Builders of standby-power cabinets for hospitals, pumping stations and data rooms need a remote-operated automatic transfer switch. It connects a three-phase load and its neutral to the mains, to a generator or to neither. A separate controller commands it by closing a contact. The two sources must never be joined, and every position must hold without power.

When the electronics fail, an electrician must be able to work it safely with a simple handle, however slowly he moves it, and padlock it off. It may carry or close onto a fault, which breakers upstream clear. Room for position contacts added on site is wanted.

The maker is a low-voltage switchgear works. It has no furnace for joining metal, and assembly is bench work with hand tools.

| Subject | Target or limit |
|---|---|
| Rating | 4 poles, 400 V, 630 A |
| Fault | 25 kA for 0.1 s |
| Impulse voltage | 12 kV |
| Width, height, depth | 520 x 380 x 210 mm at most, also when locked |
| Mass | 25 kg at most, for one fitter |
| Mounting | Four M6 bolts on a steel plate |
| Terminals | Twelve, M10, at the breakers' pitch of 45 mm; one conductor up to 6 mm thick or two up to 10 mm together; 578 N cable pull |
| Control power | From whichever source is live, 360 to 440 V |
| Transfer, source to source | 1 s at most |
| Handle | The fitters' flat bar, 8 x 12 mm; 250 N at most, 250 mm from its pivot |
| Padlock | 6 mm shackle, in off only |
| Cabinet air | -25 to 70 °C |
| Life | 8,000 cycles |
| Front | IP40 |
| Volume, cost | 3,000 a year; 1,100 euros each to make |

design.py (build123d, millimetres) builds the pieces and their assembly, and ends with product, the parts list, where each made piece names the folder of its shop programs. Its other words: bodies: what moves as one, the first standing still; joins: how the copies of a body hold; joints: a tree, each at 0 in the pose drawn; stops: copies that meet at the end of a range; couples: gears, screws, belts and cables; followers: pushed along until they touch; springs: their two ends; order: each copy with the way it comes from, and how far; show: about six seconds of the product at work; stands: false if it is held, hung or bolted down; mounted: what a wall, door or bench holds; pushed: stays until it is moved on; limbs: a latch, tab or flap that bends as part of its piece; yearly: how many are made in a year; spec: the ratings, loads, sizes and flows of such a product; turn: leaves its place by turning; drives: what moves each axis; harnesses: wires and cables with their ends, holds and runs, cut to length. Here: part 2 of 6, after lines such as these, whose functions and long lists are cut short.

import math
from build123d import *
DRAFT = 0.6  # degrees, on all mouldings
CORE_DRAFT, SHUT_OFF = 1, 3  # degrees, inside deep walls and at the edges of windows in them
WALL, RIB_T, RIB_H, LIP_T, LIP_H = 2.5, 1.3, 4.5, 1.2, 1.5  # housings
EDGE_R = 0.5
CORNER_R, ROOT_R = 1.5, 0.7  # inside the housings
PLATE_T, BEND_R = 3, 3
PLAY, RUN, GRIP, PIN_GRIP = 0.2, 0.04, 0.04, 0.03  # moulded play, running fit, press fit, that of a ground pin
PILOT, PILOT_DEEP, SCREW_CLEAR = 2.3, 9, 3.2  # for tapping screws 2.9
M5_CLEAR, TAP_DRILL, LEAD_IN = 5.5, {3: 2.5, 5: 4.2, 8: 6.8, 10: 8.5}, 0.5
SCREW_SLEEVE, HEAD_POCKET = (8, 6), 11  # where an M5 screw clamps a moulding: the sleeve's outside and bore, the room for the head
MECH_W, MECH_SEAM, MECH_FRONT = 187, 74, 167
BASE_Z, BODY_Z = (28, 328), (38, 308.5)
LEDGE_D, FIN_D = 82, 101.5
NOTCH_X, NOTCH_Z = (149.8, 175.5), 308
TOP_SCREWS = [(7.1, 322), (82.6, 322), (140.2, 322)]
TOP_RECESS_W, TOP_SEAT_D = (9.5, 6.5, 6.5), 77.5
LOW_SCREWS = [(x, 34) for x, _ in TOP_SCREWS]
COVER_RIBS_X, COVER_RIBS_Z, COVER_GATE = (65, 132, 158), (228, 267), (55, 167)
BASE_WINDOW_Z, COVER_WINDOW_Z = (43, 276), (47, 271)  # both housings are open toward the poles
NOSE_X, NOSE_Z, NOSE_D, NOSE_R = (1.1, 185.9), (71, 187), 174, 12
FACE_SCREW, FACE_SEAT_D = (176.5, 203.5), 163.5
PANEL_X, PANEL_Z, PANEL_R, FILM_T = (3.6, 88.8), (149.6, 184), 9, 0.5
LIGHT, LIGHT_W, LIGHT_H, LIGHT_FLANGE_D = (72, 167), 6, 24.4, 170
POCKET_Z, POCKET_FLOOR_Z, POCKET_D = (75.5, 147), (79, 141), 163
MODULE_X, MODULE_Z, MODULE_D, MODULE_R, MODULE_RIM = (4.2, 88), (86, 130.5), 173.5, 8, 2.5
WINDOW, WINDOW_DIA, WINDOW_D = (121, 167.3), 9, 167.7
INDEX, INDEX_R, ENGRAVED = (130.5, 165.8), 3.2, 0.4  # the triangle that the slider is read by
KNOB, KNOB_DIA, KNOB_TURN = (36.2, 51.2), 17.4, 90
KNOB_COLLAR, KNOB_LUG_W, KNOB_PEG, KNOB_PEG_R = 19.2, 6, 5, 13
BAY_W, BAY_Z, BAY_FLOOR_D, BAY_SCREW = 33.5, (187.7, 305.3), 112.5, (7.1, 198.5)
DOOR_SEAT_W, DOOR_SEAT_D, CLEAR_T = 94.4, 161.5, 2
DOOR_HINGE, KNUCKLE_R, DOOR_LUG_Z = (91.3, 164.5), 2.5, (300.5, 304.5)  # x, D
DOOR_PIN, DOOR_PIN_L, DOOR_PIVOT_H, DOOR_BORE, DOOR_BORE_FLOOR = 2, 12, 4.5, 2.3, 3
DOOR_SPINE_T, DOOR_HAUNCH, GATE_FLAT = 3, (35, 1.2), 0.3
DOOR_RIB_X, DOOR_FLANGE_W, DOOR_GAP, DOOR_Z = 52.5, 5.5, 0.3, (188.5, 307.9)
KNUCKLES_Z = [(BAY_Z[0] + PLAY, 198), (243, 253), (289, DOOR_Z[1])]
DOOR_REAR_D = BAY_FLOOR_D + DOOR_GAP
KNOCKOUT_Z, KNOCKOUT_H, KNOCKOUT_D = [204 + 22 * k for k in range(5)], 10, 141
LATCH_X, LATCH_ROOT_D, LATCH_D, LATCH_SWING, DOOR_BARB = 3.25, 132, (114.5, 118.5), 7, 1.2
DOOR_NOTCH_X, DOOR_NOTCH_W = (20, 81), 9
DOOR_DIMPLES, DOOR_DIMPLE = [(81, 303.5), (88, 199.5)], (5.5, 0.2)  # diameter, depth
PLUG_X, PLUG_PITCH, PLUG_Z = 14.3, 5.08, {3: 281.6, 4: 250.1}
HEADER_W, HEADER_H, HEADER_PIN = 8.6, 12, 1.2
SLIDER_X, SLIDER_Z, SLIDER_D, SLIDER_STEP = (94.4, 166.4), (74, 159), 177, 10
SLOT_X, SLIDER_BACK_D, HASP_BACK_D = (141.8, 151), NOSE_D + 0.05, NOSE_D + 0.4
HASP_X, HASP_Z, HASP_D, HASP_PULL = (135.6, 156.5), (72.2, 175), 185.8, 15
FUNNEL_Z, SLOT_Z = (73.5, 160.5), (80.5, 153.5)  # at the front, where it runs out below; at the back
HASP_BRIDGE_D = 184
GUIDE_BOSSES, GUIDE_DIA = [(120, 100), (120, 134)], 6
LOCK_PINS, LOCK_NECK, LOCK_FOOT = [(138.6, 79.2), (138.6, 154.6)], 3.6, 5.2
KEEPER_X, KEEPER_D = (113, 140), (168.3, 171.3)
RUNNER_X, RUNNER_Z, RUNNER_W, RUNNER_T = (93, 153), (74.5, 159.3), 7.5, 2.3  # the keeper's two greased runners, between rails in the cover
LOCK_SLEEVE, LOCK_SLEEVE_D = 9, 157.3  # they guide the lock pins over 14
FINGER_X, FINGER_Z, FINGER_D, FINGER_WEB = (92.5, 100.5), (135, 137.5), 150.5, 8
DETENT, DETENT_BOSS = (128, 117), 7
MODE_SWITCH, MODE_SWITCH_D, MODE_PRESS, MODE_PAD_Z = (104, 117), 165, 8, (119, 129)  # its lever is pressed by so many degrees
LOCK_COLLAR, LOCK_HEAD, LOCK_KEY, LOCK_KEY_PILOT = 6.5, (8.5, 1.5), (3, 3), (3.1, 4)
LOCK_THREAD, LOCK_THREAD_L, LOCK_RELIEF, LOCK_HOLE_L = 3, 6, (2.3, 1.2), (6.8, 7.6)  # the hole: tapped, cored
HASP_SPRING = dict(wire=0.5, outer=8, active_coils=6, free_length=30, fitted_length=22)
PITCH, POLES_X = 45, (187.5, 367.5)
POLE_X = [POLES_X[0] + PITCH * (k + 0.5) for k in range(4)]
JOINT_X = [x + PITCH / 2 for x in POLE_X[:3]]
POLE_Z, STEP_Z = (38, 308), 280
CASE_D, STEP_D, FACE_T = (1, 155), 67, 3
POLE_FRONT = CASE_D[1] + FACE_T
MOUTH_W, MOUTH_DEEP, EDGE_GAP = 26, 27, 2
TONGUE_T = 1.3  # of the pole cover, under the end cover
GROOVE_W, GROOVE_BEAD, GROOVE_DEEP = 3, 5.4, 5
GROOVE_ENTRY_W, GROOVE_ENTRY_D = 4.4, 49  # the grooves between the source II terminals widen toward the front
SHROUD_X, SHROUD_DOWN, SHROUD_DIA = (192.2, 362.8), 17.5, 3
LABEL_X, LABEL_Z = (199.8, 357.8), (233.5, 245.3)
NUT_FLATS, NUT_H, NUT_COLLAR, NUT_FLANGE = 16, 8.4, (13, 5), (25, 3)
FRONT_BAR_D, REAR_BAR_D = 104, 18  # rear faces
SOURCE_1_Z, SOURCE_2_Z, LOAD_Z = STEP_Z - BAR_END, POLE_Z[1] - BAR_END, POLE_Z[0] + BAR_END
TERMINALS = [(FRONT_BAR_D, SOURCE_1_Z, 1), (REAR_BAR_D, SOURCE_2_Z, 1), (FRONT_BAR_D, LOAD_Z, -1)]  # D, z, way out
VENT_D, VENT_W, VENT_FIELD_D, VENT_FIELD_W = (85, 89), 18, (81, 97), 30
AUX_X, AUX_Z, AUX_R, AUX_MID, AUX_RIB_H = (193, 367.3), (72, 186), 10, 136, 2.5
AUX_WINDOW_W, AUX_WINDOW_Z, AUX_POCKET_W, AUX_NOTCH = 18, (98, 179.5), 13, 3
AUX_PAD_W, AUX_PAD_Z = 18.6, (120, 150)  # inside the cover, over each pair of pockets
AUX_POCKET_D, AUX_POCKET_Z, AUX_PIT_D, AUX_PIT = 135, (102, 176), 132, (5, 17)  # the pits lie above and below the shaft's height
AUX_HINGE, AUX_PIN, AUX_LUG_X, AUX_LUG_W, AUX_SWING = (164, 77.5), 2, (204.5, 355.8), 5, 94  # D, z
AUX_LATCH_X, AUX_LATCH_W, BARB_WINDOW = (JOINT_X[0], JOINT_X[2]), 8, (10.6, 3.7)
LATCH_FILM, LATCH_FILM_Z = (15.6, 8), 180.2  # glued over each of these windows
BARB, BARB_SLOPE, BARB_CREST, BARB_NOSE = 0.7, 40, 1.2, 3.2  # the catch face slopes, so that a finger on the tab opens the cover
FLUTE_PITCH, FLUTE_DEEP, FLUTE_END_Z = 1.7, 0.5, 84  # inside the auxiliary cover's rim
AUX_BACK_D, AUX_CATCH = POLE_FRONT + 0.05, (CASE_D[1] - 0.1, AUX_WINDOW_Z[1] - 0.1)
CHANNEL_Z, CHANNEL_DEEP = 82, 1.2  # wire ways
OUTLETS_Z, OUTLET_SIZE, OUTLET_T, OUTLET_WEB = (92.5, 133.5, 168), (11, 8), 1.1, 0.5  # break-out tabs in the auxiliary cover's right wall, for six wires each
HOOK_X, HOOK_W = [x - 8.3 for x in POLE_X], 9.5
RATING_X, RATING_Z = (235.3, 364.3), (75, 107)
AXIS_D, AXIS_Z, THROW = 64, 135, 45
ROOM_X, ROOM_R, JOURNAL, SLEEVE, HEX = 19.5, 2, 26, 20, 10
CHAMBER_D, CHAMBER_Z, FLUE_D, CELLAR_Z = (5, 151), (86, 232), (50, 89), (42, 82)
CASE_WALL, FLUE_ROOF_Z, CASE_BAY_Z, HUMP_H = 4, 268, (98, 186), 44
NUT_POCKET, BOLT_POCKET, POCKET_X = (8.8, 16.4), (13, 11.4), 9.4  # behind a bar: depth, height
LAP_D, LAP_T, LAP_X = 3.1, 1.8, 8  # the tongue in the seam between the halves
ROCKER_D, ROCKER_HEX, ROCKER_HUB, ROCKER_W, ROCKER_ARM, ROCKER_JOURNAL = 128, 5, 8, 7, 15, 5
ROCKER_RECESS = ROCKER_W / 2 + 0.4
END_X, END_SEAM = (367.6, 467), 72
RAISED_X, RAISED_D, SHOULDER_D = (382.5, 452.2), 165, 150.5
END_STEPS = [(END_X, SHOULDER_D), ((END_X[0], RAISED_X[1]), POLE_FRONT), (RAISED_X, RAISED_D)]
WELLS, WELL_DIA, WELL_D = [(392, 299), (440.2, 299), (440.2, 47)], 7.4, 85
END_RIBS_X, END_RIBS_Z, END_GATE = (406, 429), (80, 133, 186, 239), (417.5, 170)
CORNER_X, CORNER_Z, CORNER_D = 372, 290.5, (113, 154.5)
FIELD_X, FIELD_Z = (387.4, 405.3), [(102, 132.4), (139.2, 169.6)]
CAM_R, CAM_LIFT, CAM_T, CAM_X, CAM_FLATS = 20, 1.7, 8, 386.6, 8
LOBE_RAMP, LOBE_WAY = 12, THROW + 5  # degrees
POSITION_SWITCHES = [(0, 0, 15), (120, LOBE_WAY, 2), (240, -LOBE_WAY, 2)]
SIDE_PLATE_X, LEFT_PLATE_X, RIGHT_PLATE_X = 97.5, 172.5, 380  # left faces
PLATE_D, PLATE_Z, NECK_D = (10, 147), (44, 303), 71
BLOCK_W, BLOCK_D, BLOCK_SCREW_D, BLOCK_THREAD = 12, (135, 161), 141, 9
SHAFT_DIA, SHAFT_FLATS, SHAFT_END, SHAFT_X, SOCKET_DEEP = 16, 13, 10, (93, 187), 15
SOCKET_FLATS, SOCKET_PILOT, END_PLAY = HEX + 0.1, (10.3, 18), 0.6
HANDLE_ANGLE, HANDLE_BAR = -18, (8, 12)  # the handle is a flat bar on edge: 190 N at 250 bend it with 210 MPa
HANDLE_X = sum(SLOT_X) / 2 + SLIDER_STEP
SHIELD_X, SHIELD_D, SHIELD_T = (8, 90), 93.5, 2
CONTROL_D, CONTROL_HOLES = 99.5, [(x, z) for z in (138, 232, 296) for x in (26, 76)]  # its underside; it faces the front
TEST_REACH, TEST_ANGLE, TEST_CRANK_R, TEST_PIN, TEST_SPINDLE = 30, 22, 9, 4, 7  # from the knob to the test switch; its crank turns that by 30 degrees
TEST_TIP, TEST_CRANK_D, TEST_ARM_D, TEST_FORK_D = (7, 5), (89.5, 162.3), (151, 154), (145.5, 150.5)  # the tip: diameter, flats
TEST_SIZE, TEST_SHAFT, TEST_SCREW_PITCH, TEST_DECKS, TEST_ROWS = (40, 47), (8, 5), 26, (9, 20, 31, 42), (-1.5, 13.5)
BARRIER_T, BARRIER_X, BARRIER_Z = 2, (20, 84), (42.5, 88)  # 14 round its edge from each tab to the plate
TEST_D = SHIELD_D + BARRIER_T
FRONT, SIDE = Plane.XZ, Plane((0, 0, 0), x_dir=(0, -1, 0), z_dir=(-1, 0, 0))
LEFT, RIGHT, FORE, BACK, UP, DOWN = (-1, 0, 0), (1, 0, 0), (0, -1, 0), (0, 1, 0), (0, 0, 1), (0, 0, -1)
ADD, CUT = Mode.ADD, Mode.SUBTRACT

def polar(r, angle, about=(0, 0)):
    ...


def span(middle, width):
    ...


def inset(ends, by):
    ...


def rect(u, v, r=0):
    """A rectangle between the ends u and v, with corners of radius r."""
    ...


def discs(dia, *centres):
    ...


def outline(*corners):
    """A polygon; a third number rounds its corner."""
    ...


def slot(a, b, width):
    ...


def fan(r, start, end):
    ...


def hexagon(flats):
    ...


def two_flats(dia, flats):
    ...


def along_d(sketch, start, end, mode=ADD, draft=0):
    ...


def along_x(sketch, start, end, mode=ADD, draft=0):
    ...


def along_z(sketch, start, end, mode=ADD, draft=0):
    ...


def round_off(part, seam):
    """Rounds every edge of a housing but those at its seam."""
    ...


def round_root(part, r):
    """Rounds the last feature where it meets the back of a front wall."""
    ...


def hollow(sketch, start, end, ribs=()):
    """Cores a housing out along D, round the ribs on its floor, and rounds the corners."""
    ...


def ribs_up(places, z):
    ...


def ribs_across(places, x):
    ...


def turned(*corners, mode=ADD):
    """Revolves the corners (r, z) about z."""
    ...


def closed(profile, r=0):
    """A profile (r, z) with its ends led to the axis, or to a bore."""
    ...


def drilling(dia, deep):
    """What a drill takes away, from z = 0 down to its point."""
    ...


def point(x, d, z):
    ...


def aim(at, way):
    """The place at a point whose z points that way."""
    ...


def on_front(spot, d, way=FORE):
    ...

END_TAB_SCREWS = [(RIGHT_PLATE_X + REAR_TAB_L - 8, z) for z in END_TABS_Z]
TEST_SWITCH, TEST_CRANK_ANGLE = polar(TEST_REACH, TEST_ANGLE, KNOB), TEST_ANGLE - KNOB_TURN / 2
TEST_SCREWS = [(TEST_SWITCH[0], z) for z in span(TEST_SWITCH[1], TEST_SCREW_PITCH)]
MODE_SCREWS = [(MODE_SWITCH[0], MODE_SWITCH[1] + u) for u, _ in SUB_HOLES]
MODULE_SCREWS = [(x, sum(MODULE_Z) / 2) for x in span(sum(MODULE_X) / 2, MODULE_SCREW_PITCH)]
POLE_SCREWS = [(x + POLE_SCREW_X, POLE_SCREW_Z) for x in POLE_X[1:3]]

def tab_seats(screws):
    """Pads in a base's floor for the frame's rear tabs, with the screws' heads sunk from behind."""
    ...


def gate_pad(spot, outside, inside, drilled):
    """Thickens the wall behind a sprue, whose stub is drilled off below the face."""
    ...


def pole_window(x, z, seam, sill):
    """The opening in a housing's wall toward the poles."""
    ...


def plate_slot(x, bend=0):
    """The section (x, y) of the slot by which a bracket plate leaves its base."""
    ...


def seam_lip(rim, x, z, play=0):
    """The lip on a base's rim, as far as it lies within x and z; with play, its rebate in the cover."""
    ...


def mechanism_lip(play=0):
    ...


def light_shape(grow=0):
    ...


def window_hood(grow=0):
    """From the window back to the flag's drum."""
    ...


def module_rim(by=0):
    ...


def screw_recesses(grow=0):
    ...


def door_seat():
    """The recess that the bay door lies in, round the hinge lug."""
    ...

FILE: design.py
def make_mechanism_cover(drilled=True):
    body_x, inner_d, nose_inner_d = (0, MECH_W), MECH_FRONT - WALL, NOSE_D - WALL
    travel = 2 * SLIDER_STEP
    with BuildPart() as cover:
        # shell, with the ledge above and the flange and side fins below
        along_d(rect(body_x, BODY_Z), MECH_SEAM, MECH_FRONT, draft=DRAFT)
        along_d(rect(body_x, (BODY_Z[1] - 2, BASE_Z[1])), MECH_SEAM, LEDGE_D, draft=DRAFT)
        along_d(rect(body_x, (BASE_Z[0], BODY_Z[0] + 2)), MECH_SEAM, FIN_D, draft=DRAFT)
        fin_rise = (FIN_D - MECH_SEAM) * math.tan(math.radians(DRAFT))
        along_d(rect(inset(body_x, WALL), (BASE_Z[0] - 2, BODY_Z[0] + fin_rise)), FIN_D, MECH_SEAM + WALL, CUT, DRAFT)
        round_off(cover, MECH_SEAM)
        along_d(rect(NOSE_X, NOSE_Z, NOSE_R), MECH_FRONT - 2 * EDGE_R, NOSE_D, draft=DRAFT)
        fillet(cover.edges().group_by(Axis.Y)[0], 1.2)
        hollow(rect(inset(body_x, WALL), inset(BODY_Z, WALL)), MECH_SEAM, inner_d,
               [*ribs_up(COVER_RIBS_X, (BODY_Z[0], NOSE_Z[0])), *ribs_up(COVER_RIBS_X[1:], (NOSE_Z[1], BODY_Z[1])), *ribs_across(COVER_RIBS_Z, (DOOR_SEAT_W, MECH_W))])
        along_d(rect(inset(NOSE_X, WALL + 1.4), inset(NOSE_Z, WALL), NOSE_R - 2 * WALL), inner_d, nose_inner_d, CUT, DRAFT)
        add(pole_window(MECH_W, COVER_WINDOW_Z, MECH_SEAM, POLE_FRONT + 0.1), mode=CUT)
        along_d(mechanism_lip(PLAY / 2), MECH_SEAM, MECH_SEAM + LIP_H + PLAY, CUT, CORE_DRAFT)
        # ledge: cored from behind, notched for the ear, recessed for three screws
        along_d(rect(inset(body_x, WALL), (BODY_Z[1], BASE_Z[1] - WALL)) - screw_recesses(2 * WALL), MECH_SEAM, LEDGE_D - WALL, CUT, DRAFT)
        along_d(rect(NOTCH_X, (NOTCH_Z, BASE_Z[1] + 1)), MECH_SEAM, LEDGE_D - WALL, CUT, DRAFT)
        along_d(rect(inset(NOTCH_X, 0.3), span(BASE_Z[1], 5)), LEDGE_D + 1, LEDGE_D - WALL - 1, CUT)
        along_d(screw_recesses(), LEDGE_D, TOP_SEAT_D, CUT, DRAFT)
        along_d(discs(SCREW_CLEAR, *TOP_SCREWS, *LOW_SCREWS), MECH_SEAM, LEDGE_D, CUT)
        # control bay, door seat, hinge lugs and latch notch
        along_d(rect((1.5, DOOR_SEAT_W + WALL + 0.3), (BAY_Z[0] - WALL, BODY_Z[1] - 1.5)), inner_d + 1, DOOR_SEAT_D - WALL, draft=DRAFT)
        along_d(rect((1.5, BAY_W + WALL), (BAY_Z[0] - 2.2, BODY_Z[1] - 1.5)), DOOR_SEAT_D, BAY_FLOOR_D - WALL, draft=CORE_DRAFT)
        along_d(rect(span(DOOR_HINGE[0], 4.4), (BAY_Z[0] - 9.5, BAY_Z[0] - 2)), nose_inner_d + 1, DOOR_SEAT_D, draft=DRAFT)
        add(door_seat(), mode=CUT)
        along_d(outline((-2, BAY_Z[0]), (BAY_W, BAY_Z[0]), (BAY_W, BAY_Z[1]), (DOOR_FLANGE_W + 0.8, BAY_Z[1]),
                        (DOOR_FLANGE_W + 0.8, BODY_Z[1] + 1), (-2, BODY_Z[1] + 1)), MECH_FRONT, BAY_FLOOR_D, CUT, DRAFT)
        along_d(rect((DOOR_FLANGE_W, DOOR_FLANGE_W + 2), (BAY_Z[1] - 1, BODY_Z[1] + 1)), BAY_FLOOR_D, LATCH_D[1] + 0.1, CUT)
        along_d([rect(span(PLUG_X, HEADER_W + 0.8), span(z, (n + 2) * PLUG_PITCH + 0.8)) for n, z in PLUG_Z.items()], BAY_FLOOR_D, BAY_FLOOR_D - WALL, CUT)
        if drilled:
            add([Pos(point(*DOOR_HINGE, z)) * drilling(DOOR_PIN, DOOR_PIN_L) for z in (BAY_Z[0] + DOOR_PIVOT_H, BODY_Z[1])], mode=CUT)
        along_d(discs(SCREW_CLEAR, BAY_SCREW), BAY_FLOOR_D, BAY_FLOOR_D - WALL, CUT)
        # module pocket with its sloping walls, and the rim that takes the blank module
        loft([(FRONT.offset(d) * rect((2, PANEL_X[1] + side), inset(z, -WALL), PANEL_R)).face()
              for d, z, side in ((NOSE_D - 1.5, inset(POCKET_Z, 0.5), WALL), (POCKET_D - WALL, inset(POCKET_FLOOR_Z, 1), WALL - 0.4))], ruled=True)
        loft([(FRONT.offset(d) * rect(x, z, PANEL_R)).face()
              for d, x, z in ((NOSE_D, PANEL_X, POCKET_Z), (POCKET_D, inset(PANEL_X, 0.3), POCKET_FLOOR_Z))], ruled=True, mode=CUT)
        along_d(module_rim(2 + PLAY) - module_rim(2 + PLAY + RIB_T), POCKET_D, POCKET_D + MODULE_RIM)
        along_d(discs(SCREW_CLEAR, *MODULE_SCREWS), POCKET_D, POCKET_D - WALL, CUT)
        # panel seat, light window, flag window, the slider's index
        along_d(rect(PANEL_X, PANEL_Z, PANEL_R), NOSE_D, NOSE_D - FILM_T, CUT)
        gate_pad(COVER_GATE, NOSE_D - FILM_T, nose_inner_d, drilled)
        along_d(light_shape(), NOSE_D, nose_inner_d, CUT)
        along_d(window_hood(1.5), nose_inner_d, WINDOW_D, draft=DRAFT)
        along_d(window_hood(), WINDOW_D, nose_inner_d, CUT, DRAFT)
        along_d(discs(WINDOW_DIA, WINDOW), NOSE_D, nose_inner_d, CUT)
        along_d(outline(*[(*polar(INDEX_R, angle, INDEX), EDGE_R) for angle in (30, 150, 270)]), NOSE_D, NOSE_D - ENGRAVED, CUT)
        # behind the slider: handle slot, stop slots, keyholes, guide rails, detent dimples, mode switch bosses
        along_d([rect(span(HANDLE_X, HANDLE_BAR[0] + 1), [z for _, z in LOCK_PINS]),
                 *[slot((x + PLAY, z), (x + travel - PLAY, z), GUIDE_DIA + 3 * PLAY) for x, z in GUIDE_BOSSES],
                 *[slot((x, z), (x + travel, z), LOCK_NECK + 0.4) + discs(LOCK_FOOT + 0.5, (x + travel, z)) for x, z in LOCK_PINS]], NOSE_D, nose_inner_d, CUT)
        along_d([rect((RUNNER_X[0], RUNNER_X[1] + travel), (z + s * 0.15, z + s * 2)) for z, s in zip(RUNNER_Z, (-1, 1))], nose_inner_d, KEEPER_D[1] - RUNNER_T, draft=DRAFT)
        with Locations(*[on_front((DETENT[0] + k * SLIDER_STEP, DETENT[1]), nose_inner_d) for k in range(3)]):
            Cone(1.62, 0.23, 0.8, align=(Align.CENTER, Align.CENTER, Align.MIN), mode=CUT)
        along_d(discs(5, *MODE_SCREWS), nose_inner_d, MODE_SWITCH_D, draft=DRAFT)
        along_d(discs(1.7, *MODE_SCREWS), MODE_SWITCH_D, nose_inner_d + 0.8, CUT)
        # face screw; test knob, with its stop pegs behind
        along_d(discs(15, FACE_SCREW), inner_d + 1, BLOCK_D[1], draft=DRAFT)
        along_d(discs(HEAD_POCKET, FACE_SCREW), MECH_FRONT, FACE_SEAT_D, CUT, DRAFT)
        along_d(discs(SCREW_SLEEVE[0] + PLAY / 2, FACE_SCREW), FACE_SEAT_D, BLOCK_D[1], CUT)
        along_d(discs(KNOB_DIA + 3 * PLAY, KNOB), MECH_FRONT, inner_d, CUT)
        along_d(discs(KNOB_COLLAR + 2 * PLAY, KNOB), inner_d, inner_d + 2, CUT, 30)  # finds the knob as the cover goes on
        along_d(discs(KNOB_COLLAR + 2 * PLAY, KNOB), inner_d, MECH_SEAM, CUT, -DRAFT)
        peg = KNOB_TURN / 2 + math.degrees(math.asin((KNOB_LUG_W + KNOB_PEG + PLAY / 2) / (2 * KNOB_PEG_R)))
        pegs = [polar(KNOB_PEG_R, 90 + s * peg, KNOB) for s in (-1, 1)]
        along_d(discs(KNOB_PEG, *pegs) - discs(2, *pegs), inner_d, inner_d - 2.5)
    return cover.part


def door_room():
    """Inside the bay door, under its top flange."""
    with BuildPart() as room:
        along_d(rect((DOOR_GAP + CLEAR_T, DOOR_SEAT_W + 5), (DOOR_Z[0] - 10, DOOR_Z[1] - CLEAR_T + 0.4)), DOOR_REAR_D, MECH_FRONT - CLEAR_T, draft=CORE_DRAFT)
        fillet(room.edges().sort_by(Axis.Y)[:-4], ROOT_R)
    return room.part


def make_bay_door(drilled=True):
    (z0, z1), (hinge_x, hinge_d), rear, inner_d = DOOR_Z, DOOR_HINGE, DOOR_REAR_D, MECH_FRONT - CLEAR_T
    corner_x = DOOR_GAP + (MECH_FRONT - rear) * math.tan(math.radians(DRAFT))
    with BuildPart() as door:
        # front, left wall and the top flange that ends in the latch
        along_z(outline((DOOR_GAP, -rear), (corner_x, -MECH_FRONT, CLEAR_T), (hinge_x, -MECH_FRONT), (hinge_x, -rear)), z0, z1)
        add(door_room(), mode=CUT)
        along_d(rect((DOOR_FLANGE_W, DOOR_SEAT_W), span(z1, 8)), rear, DOOR_SEAT_D + 0.05, CUT, DRAFT)
        along_d([rect(span(x, DOOR_NOTCH_W), span(z1, 8)) for x in DOOR_NOTCH_X], DOOR_SEAT_D, inner_d, CUT, SHUT_OFF)
        along_d(rect(span(DOOR_RIB_X, 1.4), inset(DOOR_Z, 4)), inner_d, inner_d - 3, draft=CORE_DRAFT)
        round_root(door, EDGE_R)
        along_d(discs(DOOR_DIMPLE[0], *DOOR_DIMPLES), MECH_FRONT, MECH_FRONT - DOOR_DIMPLE[1], CUT)
        # thin tabs that break out for cables
        along_x([rect((rear - 1, KNOCKOUT_D), span(z, 1.6)) for middle in KNOCKOUT_Z for z in span(middle, KNOCKOUT_H)], 0, 4, CUT, CORE_DRAFT)
        along_x([rect((rear - 1, KNOCKOUT_D), span(middle, KNOCKOUT_H)) for middle in KNOCKOUT_Z], 0, 1.3, CUT, CORE_DRAFT)
        # latch finger with its thumb tab and barb
        along_x(rect((rear - 2, LATCH_ROOT_D), span(z1, 6.4), ROOT_R), 0, LATCH_X, CUT, CORE_DRAFT)
        along_z(rect((LATCH_X, DOOR_FLANGE_W), (-rear, -LATCH_ROOT_D - 2)), z1, z1 + 3.4, draft=CORE_DRAFT)
        along_z(outline((DOOR_FLANGE_W - 0.5, -LATCH_D[0] + 1), (DOOR_FLANGE_W + 0.3 + DOOR_BARB, -LATCH_D[1] + 0.5),
                        (DOOR_FLANGE_W + 0.3 + DOOR_BARB, -LATCH_D[1]), (DOOR_FLANGE_W - 0.5, -LATCH_D[1])), z1 - 1.5, z1)
        # hinge: the front thickens toward a bead, which is cored between its knuckles and notched for the cover's lug
        haunch_d = inner_d - DOOR_HAUNCH[1]
        along_z(outline((hinge_x - DOOR_HAUNCH[0], -inner_d), (hinge_x, -inner_d), (hinge_x, -haunch_d)), z0, z1)
        gate_flat = rect(span(hinge_x + KNUCKLE_R, 2 * GATE_FLAT), span(-hinge_d, 2 * KNUCKLE_R))
        along_z(discs(2 * KNUCKLE_R, (hinge_x, -hinge_d)) - gate_flat, KNUCKLES_Z[0][0], z1)
        along_d([rect((hinge_x - 4, hinge_x + KNUCKLE_R - GATE_FLAT - DOOR_SPINE_T), (low[1], high[0])) for low, high in zip(KNUCKLES_Z, KNUCKLES_Z[1:])], DOOR_SEAT_D, haunch_d, CUT, SHUT_OFF)
        along_d(rect(span(hinge_x, 11.2), inset(DOOR_LUG_Z, -0.3), ROOT_R), DOOR_SEAT_D, MECH_FRONT, CUT, CORE_DRAFT)
        if drilled:
            for (start, end), way in ((KNUCKLES_Z[0], DOWN), (KNUCKLES_Z[-1][::-1], UP)):
                add(aim(point(hinge_x, hinge_d, start), way) * drilling(DOOR_BORE, abs(end - start) - DOOR_BORE_FLOOR), mode=CUT)
    return door.part


def make_blank_panel():
    with BuildPart() as panel:
        along_d(rect(inset(PANEL_X, 0.3), inset(PANEL_Z, 0.3), PANEL_R - 0.3), 0, FILM_T)
        along_d(light_shape(0.3), 0, FILM_T, CUT)
    return panel.part


def make_light_guide():
    flange_d = NOSE_D - WALL
    with BuildPart() as guide:
        along_d(light_shape(-PLAY), flange_d, NOSE_D)
        along_d(light_shape(2.5), flange_d, LIGHT_FLANGE_D)
        along_d(rect(span(LIGHT[0], 4), span(LIGHT[1], 20)), LIGHT_FLANGE_D, CONTROL_D + 5, draft=DRAFT)  # blade down to the LEDs
    return guide.part


def make_blank_module():
    with BuildPart() as cap:
        along_d(module_rim(), POCKET_D, MODULE_D, draft=DRAFT)
        fillet(cap.edges().group_by(Axis.Y)[0], 0.6)
        along_d(module_rim(2), POCKET_D, MODULE_D - 2, CUT, CORE_DRAFT)
        round_root(cap, ROOT_R)
        # two bosses, screwed from behind
        along_d(discs(6, *MODULE_SCREWS), MODULE_D - 2, POCKET_D, draft=DRAFT)
        along_d(discs(PILOT, *MODULE_SCREWS), POCKET_D, MODULE_D - 2, CUT, DRAFT)
    return cap.part


def make_mode_slider():
    back, top = SLIDER_BACK_D, HASP_D - 1.8
    collar_x, collar_z = (SLOT_X[0] + 0.3, SLOT_X[1] + 1.7), (SLIDER_Z[0] + 0.6, FUNNEL_Z[1] + 2.5)
    with BuildPart() as slider:
        along_d(rect(SLIDER_X, SLIDER_Z, 6), back, SLIDER_D)
        fillet(slider.edges().group_by(Axis.Y)[0], 1)
        # funnel for the handle bar
        along_d(rect(collar_x, collar_z), back, top, draft=DRAFT)
        loft([(FRONT.offset(d) * rect(x, z)).face() for d, x, z in ((back, inset(SLOT_X, 0.15), SLOT_Z), (top, SLOT_X, FUNNEL_Z))], mode=CUT)
        along_d(rect(inset(SLOT_X, 1.8), (158.5, 161)), back, back + 4, CUT, DRAFT)  # core
        along_d(discs(GUIDE_DIA, *GUIDE_BOSSES), back, KEEPER_D[0], draft=DRAFT)
        along_d(discs(PILOT, *GUIDE_BOSSES), KEEPER_D[0], SLIDER_D - 1.2, CUT, DRAFT)
        along_d(discs(LOCK_FOOT + 0.3, *LOCK_PINS), back, SLIDER_D, CUT)
    return slider.part


def hasp_slot():
    """Between the hasp's rails; it is open below, down to the bridge."""
    with BuildPart() as room:
        along_d(rect(inset(SLOT_X, 0.1), (HASP_Z[0] - 1, FUNNEL_Z[1] + 1.5)), HASP_D, HASP_BRIDGE_D, draft=SHUT_OFF)
    return room.part


def make_padlock_hasp(tapped=True):
    (z0, z1), back, seat, skin = HASP_Z, HASP_BACK_D, SLIDER_D, 1.6
    with BuildPart() as hasp:
        along_d(rect(HASP_X, (z0 - 1, z1 + 1)), back, HASP_D, draft=DRAFT)
        along_x(outline((back, z0), (HASP_D, z0 + 0.2, 1), (HASP_D, z1 - 6, 6), (back + 1, z1 - 0.1), (back, z1)), *inset(HASP_X, -1), Mode.INTERSECT)
        fillet([e for f in hasp.faces().sort_by(SortBy.AREA) if abs(f.normal_at().X) > 0.9 for e in f.edges() if e.center().Y < -back - 1.5], 0.8)
        # it straddles the slider and shrouds its funnel
        along_d(rect(inset(HASP_X, -1), inset(SLIDER_Z, -0.3)), back, seat, CUT)
        along_d(rect((SLOT_X[0], HASP_X[1] - 2.5), (SLIDER_Z[0] + 0.3, FUNNEL_Z[1] + 3)), back, HASP_D - skin, CUT, DRAFT)
        add(hasp_slot(), mode=CUT)
        along_d(rect(span(LOCK_PINS[0][0], 2.2), (84, 150)), seat, HASP_D - 2.5, CUT, DRAFT)  # cores
        along_d(rect(inset(HASP_X, 2.2), (z1 - 9.5, z1 - 6)), back, HASP_D - 4, CUT, DRAFT)
        along_d(discs(TAP_DRILL[LOCK_THREAD], *LOCK_PINS), seat, seat + LOCK_HOLE_L[1], CUT)
        if tapped:
            along_d(discs(LOCK_THREAD, *LOCK_PINS), seat, seat + LOCK_HOLE_L[0], CUT)
    return hasp.part


def lock_pin_profile():
    """From the threaded tip to the head; z = 0 on the end of the keeper's sleeve."""
    foot, seat, head = KEEPER_D[1] - LOCK_SLEEVE_D, SLIDER_D - LOCK_SLEEVE_D, -HASP_SPRING["fitted_length"]
    tip_r, neck_r, foot_r, collar_r, head_r = (dia / 2 for dia in (LOCK_THREAD, LOCK_NECK, LOCK_FOOT, LOCK_COLLAR, LOCK_HEAD[0]))
    return [(tip_r - 0.3, seat + LOCK_THREAD_L), (tip_r, seat + LOCK_THREAD_L - 0.3), (tip_r, seat), (neck_r, seat), (neck_r, foot), (foot_r - 0.3, foot),
            (foot_r, foot - 0.3), (foot_r, -HASP_PULL), (collar_r, -HASP_PULL), (collar_r, head), (head_r, head), (head_r, head - LOCK_HEAD[1])]


def make_lock_pin():  # screwed into the hasp; its foot passes the cover only at Lock
    profile, (relief_dia, relief_l) = lock_pin_profile(), LOCK_RELIEF
    seat, head = profile[2][1], profile[-1][1]
    with BuildPart() as pin:
        turned(*closed(profile))
        along_z(discs(LOCK_NECK) - discs(relief_dia), seat, seat + relief_l, CUT)
        add(aim((0, 0, head), DOWN) * drilling(*LOCK_KEY_PILOT), mode=CUT)
        along_z(hexagon(LOCK_KEY[0]), head, head + LOCK_KEY[1], CUT)
    return pin.part


def keeper_finger():
    """The finger, and the web that braces it against the upper screw's boss."""
    back, (start, end), boss = KEEPER_D[0], FINGER_X, GUIDE_BOSSES[1][0] - GUIDE_DIA / 2
    with BuildPart() as finger:
        along_d(rect((start, boss), FINGER_Z), back, FINGER_D, draft=DRAFT)
        along_z(outline((end - PLAY, -FINGER_D), (end, FINGER_WEB - back, ROOT_R), (boss, WALL - 0.5 - back), (boss, -FINGER_D)), *FINGER_Z, CUT)
    return finger.part


def make_slider_keeper(drilled=True):
    """Holds and guides the slider from behind; its finger passes the flag's stopper only at O."""
    back, face = KEEPER_D
    with BuildPart() as keeper:
        along_d(rect(KEEPER_X, (LOCK_PINS[0][1] - 3, LOCK_PINS[1][1] + 3), 2) + discs(LOCK_SLEEVE, *LOCK_PINS)
                + rect((FINGER_X[0] - 0.5, KEEPER_X[0] + 3), inset(FINGER_Z, -6), 1), face, back)
        along_d([rect(RUNNER_X, (z, z + s * RUNNER_W), 1) for z, s in zip(RUNNER_Z, (1, -1))], face, face - RUNNER_T)
        along_d(discs(LOCK_SLEEVE, *LOCK_PINS), back, LOCK_SLEEVE_D, draft=DRAFT)
        add(keeper_finger())
        along_d(rect((KEEPER_X[0], KEEPER_X[0] + 2.5), MODE_PAD_Z), back, MODE_SWITCH_D - 5.5, draft=DRAFT)  # presses the mode switch
        along_d(discs(9.5, DETENT), back, back - DETENT_BOSS, draft=DRAFT)
        along_d(discs(TAP_DRILL[5] - 2 * PLAY, DETENT), face, back - DETENT_BOSS, CUT, -DRAFT)
        along_d(discs(GUIDE_DIA + 0.1, *GUIDE_BOSSES), face, back, CUT)
        along_d(discs(LOCK_FOOT - 3 * PLAY, *LOCK_PINS), face, LOCK_SLEEVE_D, CUT, -DRAFT)
        if drilled:
            along_d([discs(LOCK_FOOT + PLAY, *LOCK_PINS), discs(5, DETENT)], face, LOCK_SLEEVE_D, CUT)
        along_d(discs(10, *GUIDE_BOSSES) - discs(SCREW_CLEAR, *GUIDE_BOSSES), back, back - WALL)
    return keeper.part


def make_test_knob():
    """D = 0 at its face."""
    collar, back = -WALL - 0.1, TEST_CRANK_D[1] - MECH_FRONT
    with BuildPart() as knob:
        along_d(discs(KNOB_DIA), 0, collar)
        along_d(discs(KNOB_COLLAR) + Rot(0, 0, 90 - KNOB_TURN / 2) * rect((0, KNOB_PEG_R + 2), span(0, KNOB_LUG_W)), collar, back)  # collar and stop lug
        along_d(discs(TEST_TIP[0] + 4), back, back - 8, draft=DRAFT)
        along_d(Rot(0, 0, TEST_CRANK_ANGLE) * two_flats(*[size - PLAY / 2 for size in TEST_TIP]), back, back - 8, CUT)
        # the arrow is the screwdriver's slot
        along_d(outline((-0.8, -6), (0.8, -6), (0.8, 2.6), (3, 0.4), (4.1, 1.5), (0, 5.8), (-4.1, 1.5), (-3, 0.4), (-0.8, 2.6)), 0, -1.8, CUT)
    return knob.part


def make_test_crank():
    """Its pin works the test switch's fork; the knob is pressed on its tip."""
    (back, front), (foot, tip) = TEST_ARM_D, TEST_CRANK_D
    with BuildPart() as crank:
        along_d(rect((0, TEST_CRANK_R + TEST_PIN / 2 + 1), span(0, TEST_PIN + 2), CORNER_R), back, front)
        along_d(discs(TEST_SPINDLE), front, SHIELD_D + END_PLAY)
        along_d(discs(5), SHIELD_D + END_PLAY, foot)
        along_d(discs(TEST_PIN, (TEST_CRANK_R, 0)), back, TEST_FORK_D[0])
        along_d(two_flats(*TEST_TIP), front, tip - 1)
        along_d(two_flats(*TEST_TIP), tip - 1, tip, draft=15)  # lead-in
        # cored to a web, except in its bearings
        cores = [rect(span(0, WALL), (-near, -far), 1) for near, far in ((TEST_D + 1, TEST_D + TEST_SIZE[1] - 1), (TEST_FORK_D[0], tip - 2))]
        for side in (-1, 1):
            along_z(cores, side * TEST_SPINDLE / 2, side * WALL / 2, CUT, CORE_DRAFT)
    return crank.part


def make_test_fork():  # pressed on the test switch's square
    thick, reach = TEST_FORK_D[1] - TEST_FORK_D[0], TEST_REACH - TEST_CRANK_R
    with BuildPart() as lever:
        along_z(rect((TEST_SPINDLE / 2 + 3 * PLAY - TEST_REACH, 5.5), span(0, 11), 2), 0, thick, draft=DRAFT)
        along_z([slot((-reach + 0.5, 0), (-TEST_REACH, 0), TEST_PIN + PLAY), slot((-8, 0), (8 - reach, 0), 5)], 0, thick, CUT, -DRAFT)
        along_z(rect(*2 * [span(0, TEST_SHAFT[1] - GRIP)]), 0, thick, CUT)
    return lever.part

def make_switch_barrier():
    """Behind the test switch it parts the tabs from the earthed plate; in front of it, it is the crank's bearing."""
    with BuildPart() as barrier:
        along_d(rect(BARRIER_X, BARRIER_Z, 3), 0, BARRIER_T)
        along_d([discs(3.1, *TEST_SCREWS), discs(TEST_SPINDLE + 1.5 * PLAY, KNOB), discs(TEST_SHAFT[0] + 1, TEST_SWITCH)], 0, BARRIER_T, CUT)
    return barrier.part


# ---------------------------------------------------------------- end housing

def well_columns(dia, start, end):
    """A column at each screw well, tied to the nearest wall."""
    along_d(discs(dia, *WELLS), start, end, draft=DRAFT)
    along_d([rect(span(x, 6.5), (z, POLE_Z[1] - 1.2 if z > AXIS_Z else POLE_Z[0] + 1.2)) for x, z in WELLS], start, end if start > end else END_SEAM, draft=DRAFT)


def web_cores(grow=0):
    """Hollows in the webs that tie the base's columns to its walls."""
    return [slot((x, z), (x, z + math.copysign(3.6, z - AXIS_Z)), 4 + grow) for x, z in WELLS]


def end_rim(by=0):
    return rect(inset(END_X, by), inset(POLE_Z, by))


def end_lip(play=0):
    return seam_lip(end_rim, (RIGHT_PLATE_X + 2 * PLATE_T, END_X[1]), POLE_Z, play)


def make_end_base(drilled=True):
    with BuildPart() as base:
        along_d(end_rim(), END_SEAM, 0, draft=DRAFT)
        round_off(base, END_SEAM)
        hollow(end_rim(WALL), END_SEAM, WALL, ribs_up(END_RIBS_X, POLE_Z) + ribs_across(END_RIBS_Z, END_X))
        along_d(end_lip(), END_SEAM, END_SEAM + LIP_H, draft=CORE_DRAFT)
        gate_pad(END_GATE, 0, WALL, drilled)
        well_columns(11, 1, WELL_D)
        along_d(discs(WELL_DIA, *WELLS), 0, WELL_D - PILOT_DEEP, CUT, DRAFT)
        along_d(web_cores(), 0, END_SEAM - WALL, CUT, DRAFT)
        along_d(discs(PILOT, *WELLS), WELL_D, WELL_D - PILOT_DEEP, CUT, DRAFT)
        tab_seats(END_TAB_SCREWS)
        add(pole_window(END_X[0], BASE_WINDOW_Z, END_SEAM, WALL + RIB_H), mode=CUT)
        for outside, inside, bend in zip(POLE_Z, inset(POLE_Z, 2 * WALL), (0, 1.2)):
            along_z(plate_slot(RIGHT_PLATE_X, bend), outside, inside, CUT, CORE_DRAFT)
    return base.part


def make_end_cover():
    inner_z, (left, right) = inset(POLE_Z, WALL), inset(RAISED_X, 1.5)
    with BuildPart() as cover:
        for x, d in END_STEPS:
            along_d(rect(x, POLE_Z), END_SEAM, d, draft=DRAFT)
        round_off(cover, END_SEAM)
        hollow(end_rim(WALL), END_SEAM, SHOULDER_D - WALL)
        hollow(rect((END_X[0] + WALL, right), inner_z), END_SEAM, POLE_FRONT - WALL)
        hollow(rect((left, right), inner_z), END_SEAM, RAISED_D - WALL, ribs_up(END_RIBS_X, POLE_Z) + ribs_across(END_RIBS_Z, END_X))
        along_d(end_lip(PLAY / 2), END_SEAM, END_SEAM + LIP_H + PLAY, CUT, CORE_DRAFT)
        # the recess in the upper left edge takes a terminal shroud's catch
        along_d(rect((END_X[0] + 1.5, CORNER_X + 2), (CORNER_Z - WALL, POLE_Z[1] - 1.5)), POLE_FRONT - 1, CORNER_D[0] - WALL, draft=DRAFT)
        along_x(rect(CORNER_D, (CORNER_Z, POLE_Z[1] + 5), 1.5), END_X[0], CORNER_X, CUT, DRAFT)
        well_columns(10.6, RAISED_D - 1, WELL_D)
        along_d(discs(WELL_DIA, *WELLS), RAISED_D, WELL_D + WALL, CUT, DRAFT)
        along_d(discs(SCREW_CLEAR, *WELLS), WELL_D, WELL_D + WALL, CUT)
        add(pole_window(END_X[0], COVER_WINDOW_Z, END_SEAM, CASE_D[1] + TONGUE_T + 0.1), mode=CUT)
        along_d([rect(FIELD_X, z, 3.5) - rect(inset(FIELD_X, 0.6), inset(z, 0.6), 2.9) for z in FIELD_Z], RAISED_D, RAISED_D - ENGRAVED, CUT)
    return cover.part


def make_position_cam():
    """One lobe for each position switch."""
    top, foot = CAM_R + CAM_LIFT, CAM_R - 0.5
    with BuildPart() as cam:
        rim = discs(2 * CAM_R - PLAY)
        for angle, way, half in POSITION_SWITCHES:
            ramps = outline((0, 0), polar(foot, -half - LOBE_RAMP), polar(top, -half), polar(top, half), polar(foot, half + LOBE_RAMP))
            rim += Rot(0, 0, angle - way) * (fan(top, -half, half) + ramps)
        along_x(rim, 0, 3)
        along_x(discs(15), 3, CAM_T, draft=DRAFT)
        along_x(two_flats(SHAFT_END + PLAY, CAM_FLATS + PLAY / 2), 0, CAM_T, CUT)
    return cam.part


# ---------------------------------------------------------------- pole block

def terminal_edge(edge, way):
    """What is cut from a cover's edge at a row of terminals: mouths, barrier grooves and holes for a shroud."""
    def down(by):
        return edge - way * by

    return [*[slot((x, down(MOUTH_DEEP - MOUTH_W / 2)), (x, down(-5)), MOUTH_W) for x in POLE_X],
            *[discs(GROOVE_BEAD, (x, down(GROOVE_DEEP))) + rect(span(x, GROOVE_W), (down(GROOVE_DEEP), down(-1))) for x in JOINT_X],
            discs(SHROUD_DIA, *[(x, down(SHROUD_DOWN)) for x in SHROUD_X])]


def mouth_edges(cover):
    return [edge for edge in cover.edges().group_by(Axis.Y)[0] if any(abs(edge.center().X - x) < MOUTH_W / 2 + 0.1 for x in POLE_X)]


def make_pole_cover(drilled=True):
    back, face, waist = CASE_D[1], POLE_FRONT, (POLE_Z[0] + 14, STEP_Z - 14)
    with BuildPart() as cover:
        along_d(rect(inset(POLES_X, EDGE_GAP), (POLE_Z[0], STEP_Z)) + rect((POLES_X[0] - 3.2, POLES_X[1] + 0.6), waist), back, face)
        along_d(rect((POLES_X[1], POLES_X[1] + 3.2), waist), back, back + TONGUE_T)
        along_d([*terminal_edge(STEP_Z, 1), *terminal_edge(POLE_Z[0], -1)], back, face, CUT)
        fillet(mouth_edges(cover), EDGE_R)
        along_d(rect(LABEL_X, LABEL_Z, 2), face, face - ENGRAVED, CUT)
        # auxiliary bay: windows, wire ways, wire hooks and hinge lugs
        along_d([rect(span(x, AUX_WINDOW_W), AUX_WINDOW_Z) + rect((x - 6.4, x + AUX_WINDOW_W / 2), (AUX_WINDOW_Z[0] - 7.5, AUX_MID), 5) for x in JOINT_X], back, face, CUT)
        along_d(rect(span(JOINT_X[1], AUX_NOTCH), span(AUX_WINDOW_Z[1], AUX_NOTCH)), back, face, CUT)
        along_d([rect((AUX_X[0] + 4, AUX_X[1] - CLEAR_T), (CHANNEL_Z, AUX_WINDOW_Z[0])), *[rect((x + 8, x + 13.5), AUX_WINDOW_Z) for x in POLE_X]], face, face - CHANNEL_DEEP, CUT)
        for flat, tip in ((AUX_MID + 36, AUX_MID + 28), (AUX_MID - 37, AUX_MID - 29)):
            def hook(x, by):
                (x0, x1), step = span(x, HOOK_W - 2 * by), math.copysign(by, tip - flat)
                return outline((x0, flat + step), (x1, flat + step), (x1, tip - step, 4.2 - by), (x0, tip - step, 4.2 - by))

            along_d([hook(x, 0) for x in HOOK_X], face, face + 7, draft=DRAFT)
            along_d([hook(x, 2) for x in HOOK_X], back, face + 5, CUT, DRAFT)
        along_x(outline((face - 1, AUX_HINGE[1] - 2.9), (AUX_HINGE[0] + 2.7, AUX_HINGE[1] - 2.7, 2.6), (AUX_HINGE[0] + 2.7, AUX_HINGE[1] + 2.7, 2.6),
                        (face - 1, AUX_HINGE[1] + 2.9)), *inset(AUX_LUG_X, -AUX_LUG_W / 2))
        along_d(rect(inset(AUX_LUG_X, AUX_LUG_W / 2), span(AUX_HINGE[1], 8)), AUX_HINGE[0] + 3, face, CUT, DRAFT)
        along_d(discs(SCREW_CLEAR, *POLE_SCREWS), back, face, CUT)
        if drilled:
            along_x(discs(AUX_PIN, AUX_HINGE), *POLES_X, CUT)
    return cover.part


def make_terminal_strip():
    """The front of the source II terminals; its foot slides into the pole cases."""
    foot_z, length = STEP_Z - 8, inset(POLES_X, 0.1)
    with BuildPart() as strip:
        along_d(rect(inset(POLES_X, EDGE_GAP), (foot_z, POLE_Z[1])) + rect(length, (foot_z, POLE_Z[1] - 4)), STEP_D, STEP_D + FACE_T)
        along_d(terminal_edge(POLE_Z[1], 1), STEP_D, STEP_D + FACE_T, CUT)
        fillet(mouth_edges(strip), EDGE_R)
        along_d(rect(length, (foot_z, foot_z + 3)), STEP_D + FACE_T, STEP_D + 2 * FACE_T, draft=DRAFT)
    return strip.part


def swing_room():
    """What is taken from the auxiliary cover's lower edge so that it swings."""
    hinge_d, hinge_z = AUX_HINGE
    with BuildPart() as room:
        along_d([rect(span(x, AUX_LUG_W + 1.5), (AUX_Z[0] - 1, hinge_z - 2.3)) for x in AUX_LUG_X], AUX_BACK_D, hinge_d + 4.5, draft=SHUT_OFF)
        along_x(outline((AUX_BACK_D - 1, hinge_z + 1.5), (hinge_d - 2, hinge_z - 3.5), (hinge_d - 2, AUX_Z[0] - 1), (AUX_BACK_D - 1, AUX_Z[0] - 1.5)), *inset(POLES_X, -1))
    return room.part


def rear_lug(profile, x):
    """A finger or knuckle that hangs behind the auxiliary cover's face, with draft on its flanks."""
    with BuildPart() as lug:
        along_d(rect(x, AUX_Z), NOSE_D, PLATE_D[1], draft=DRAFT)
        along_x(profile, *POLES_X, Mode.INTERSECT)
    add(lug.part)


def barb_windows():
    """Openings in the auxiliary cover's face, down to the sloping catch faces of its latch fingers."""
    (catch, latch_z), (wide, high) = AUX_CATCH, BARB_WINDOW
    sill, floor = latch_z - (NOSE_D - catch) * math.tan(math.radians(SHUT_OFF)), catch - BARB_CREST
    with BuildPart() as rooms:
        along_d([rect(span(x, wide), (sill, sill + high)) for x in AUX_LATCH_X], NOSE_D, floor, draft=SHUT_OFF)
        along_x(outline(*[polar(r, -BARB_SLOPE, AUX_CATCH) for r in (1, -3)], (floor - 2, sill)), *POLES_X, CUT)
    return rooms.part


def wire_outlets():
    """What thins the break-out tabs, and their sides to webs that a knife parts. Broken out, they are open to the rear, so that the cover shuts over wires that are laid."""
    (high, deep), face = OUTLET_SIZE, AUX_X[1]
    with BuildPart() as rooms:
        along_d([rect((face - 1.5 * CLEAR_T, face - OUTLET_WEB), span(z, high)) - rect((face - OUTLET_T, END_X[1]), span(z, high - 2 * CLEAR_T)) for z in OUTLETS_Z],
                AUX_BACK_D, AUX_BACK_D + deep, draft=SHUT_OFF)
    return rooms.part


def flutes(rim):
    """V-grooves in the sides and top of the auxiliary cover's rim, evenly spaced from the middle."""
    middle, count = rim.param_at_point((sum(AUX_X) / 2, AUX_Z[1] - CLEAR_T, 0)), int(rim.length / FLUTE_PITCH / 2)
    places = [(middle + k * FLUTE_PITCH / rim.length) % 1 for k in range(-count, count)]
    groove = outline(*[polar(FLUTE_DEEP, angle) for angle in (0, 90, 180, 270)])
    return [Plane(rim @ u, x_dir=rim % u, z_dir=UP) * groove for u in places if (rim @ u).Y > FLUTE_END_Z]


def make_auxiliary_cover(drilled=True):
    back, inner_d, (hinge_d, hinge_z), (catch, latch_z) = AUX_BACK_D, NOSE_D - CLEAR_T, AUX_HINGE, AUX_CATCH
    inside = rect(inset(AUX_X, CLEAR_T), inset(AUX_Z, CLEAR_T), AUX_R - CLEAR_T)
    with BuildPart() as cover:
        along_d(rect(AUX_X, AUX_Z, AUX_R), back, NOSE_D, draft=DRAFT)
        fillet(cover.edges().group_by(Axis.Y)[0], 1.2)
        along_d(rect((POLES_X[0] + 0.8, AUX_X[1] - 0.6), (hinge_z + 2, AUX_Z[1] + 1)) + rect(span(JOINT_X[1], 43), span(AUX_Z[1], 12), 2.5), back, back + CLEAR_T)  # flange and finger tab
        along_d(inside, back, inner_d, CUT, DRAFT)
        round_root(cover, ROOT_R)
        # pads and ribs that part the bays and hold their contact blocks down
        along_d([rect(span(x, AUX_PAD_W), AUX_PAD_Z, CORNER_R) for x in JOINT_X], inner_d, inner_d - ENGRAVED)
        along_d([*[rect(span(x - 1.6, 1.2), inset(AUX_Z, 1.5)) for x in POLE_X[1:3]],
                 *[rect(span(x + AUX_PAD_W / 2, 1.2), AUX_PAD_Z) for x in JOINT_X],
                 *[rect(x, span(AUX_MID, 1.2)) for x in ((AUX_X[0] + 1, AUX_X[0] + 11), (AUX_X[1] - 13, AUX_X[1] - 1))]], inner_d, inner_d - AUX_RIB_H)
        # two latch fingers
        for x in AUX_LATCH_X:
            rear_lug(outline((inner_d, latch_z - 2.9), (inner_d, latch_z + BARB), (catch - BARB_CREST, latch_z + BARB),
                             (catch - BARB_NOSE, latch_z - 0.6), (catch - BARB_NOSE, latch_z - 1.5)), span(x, AUX_LATCH_W))
        add(barb_windows(), mode=CUT)
        # the knuckles, and the lower edge cut back so that it swings
        for x, way in zip(AUX_LUG_X, (-1, 1)):
            rear_lug(outline((inner_d + 1, hinge_z + 2.9), (hinge_d - 2.7, hinge_z + 2.7, 2.6), (hinge_d - 2.5, hinge_z - 3.8), (inner_d + 1, hinge_z - 3.8)),
                     (x + way * (AUX_LUG_W / 2 + 2 * PLAY), x + way * 6))
        add([swing_room(), wire_outlets()], mode=CUT)
        if drilled:
            along_x(discs(AUX_PIN + PLAY, AUX_HINGE), *POLES_X, CUT)
        along_d(flutes(inside.wire()), back, inner_d - AUX_RIB_H - PLAY, CUT, DRAFT)
    return cover.part


def make_latch_film():  # closes a latch window in the auxiliary cover's face
    with BuildPart() as film:
        along_d(rect(*[span(0, size) for size in LATCH_FILM], CORNER_R), 0, FILM_T)
    return film.part


def make_rating_plate():
    with BuildPart() as plate:
        along_d(rect(RATING_X, RATING_Z, 8), 0, FILM_T)
    return plate.part


def case_profile():
    (d0, d1), (z0, z1) = CASE_D, POLE_Z
    return outline((d0, z0), (d1, z0), (d1, STEP_Z), (STEP_D, STEP_Z), (STEP_D, z1), (d0, z1))


def case_lap(play=0):
    """The tongue, or with play its groove. It keeps 15 in the seam between a source II terminal and the mounting plate."""
    roof = SOURCE_2_Z + NUT_POCKET[1] / 2 + PLAY / 2
    back, top = LAP_D - play, roof + LAP_T + play
    return rect((back, LAP_D + LAP_T + 2 * play), (CHAMBER_Z[0] + 0.5 - play, top)) + rect((back, REAR_BAR_D - NUT_FLANGE[1] - 0.5 + 2 * play), (roof - 2 * play, top))


def case_recesses(side):
    """What is sunk into the outside of half a pole: half of the auxiliary pockets and barrier grooves, and cores behind the terminals."""
    d1, (z0, z1), outer = CASE_D[1], POLE_Z, side * PITCH / 2

    def recess(sketch, deep, draft=SHUT_OFF):
        along_x(sketch, outer, outer - side * deep, draft=draft)

    with BuildPart() as rooms:
        pockets = [rect((AUX_POCKET_D, d1 + 1), (AXIS_Z + s * CASE_WALL / 2, z)) + rect((AUX_PIT_D, d1), [AXIS_Z + s * by for by in AUX_PIT]) for s, z in zip((-1, 1), AUX_POCKET_Z)]
        recess(rect((d1 - 5, d1 + 1), (AUX_POCKET_Z[1], AUX_WINDOW_Z[1] + 1.8)) + pockets, AUX_POCKET_W / 2)  # with room for the cover's barb
        recess([rect((143, d1 + 1), span(AUX_MID + s * 12.5, 5.6)) for s in (-1, 1)], AUX_WINDOW_W / 2)
        recess(rect((ROCKER_D - 6, ROCKER_D + 5), span(AXIS_Z, 2 * ROCKER_ARM + 3)), ROCKER_RECESS, DRAFT)
        recess([rect((d - 12, d - 6), span(z - way * 4, 15), ROOM_R) for d, z, way in TERMINALS], 10, CORE_DRAFT)
        for edge, way, start, end in ((STEP_Z, 1, VENT_D[0], d1), (z1, 1, 0, STEP_D), (z0, -1, VENT_D[0], d1)):
            bead_z = edge - way * GROOVE_DEEP
            along_d(discs(GROOVE_BEAD, (outer, bead_z)) + rect(span(outer, GROOVE_W), (bead_z, edge + way)), start, end)
        along_d(rect(span(outer, GROOVE_ENTRY_W), (z1 - GROOVE_DEEP, z1 + 1)), GROOVE_ENTRY_D, STEP_D)
    return rooms.part
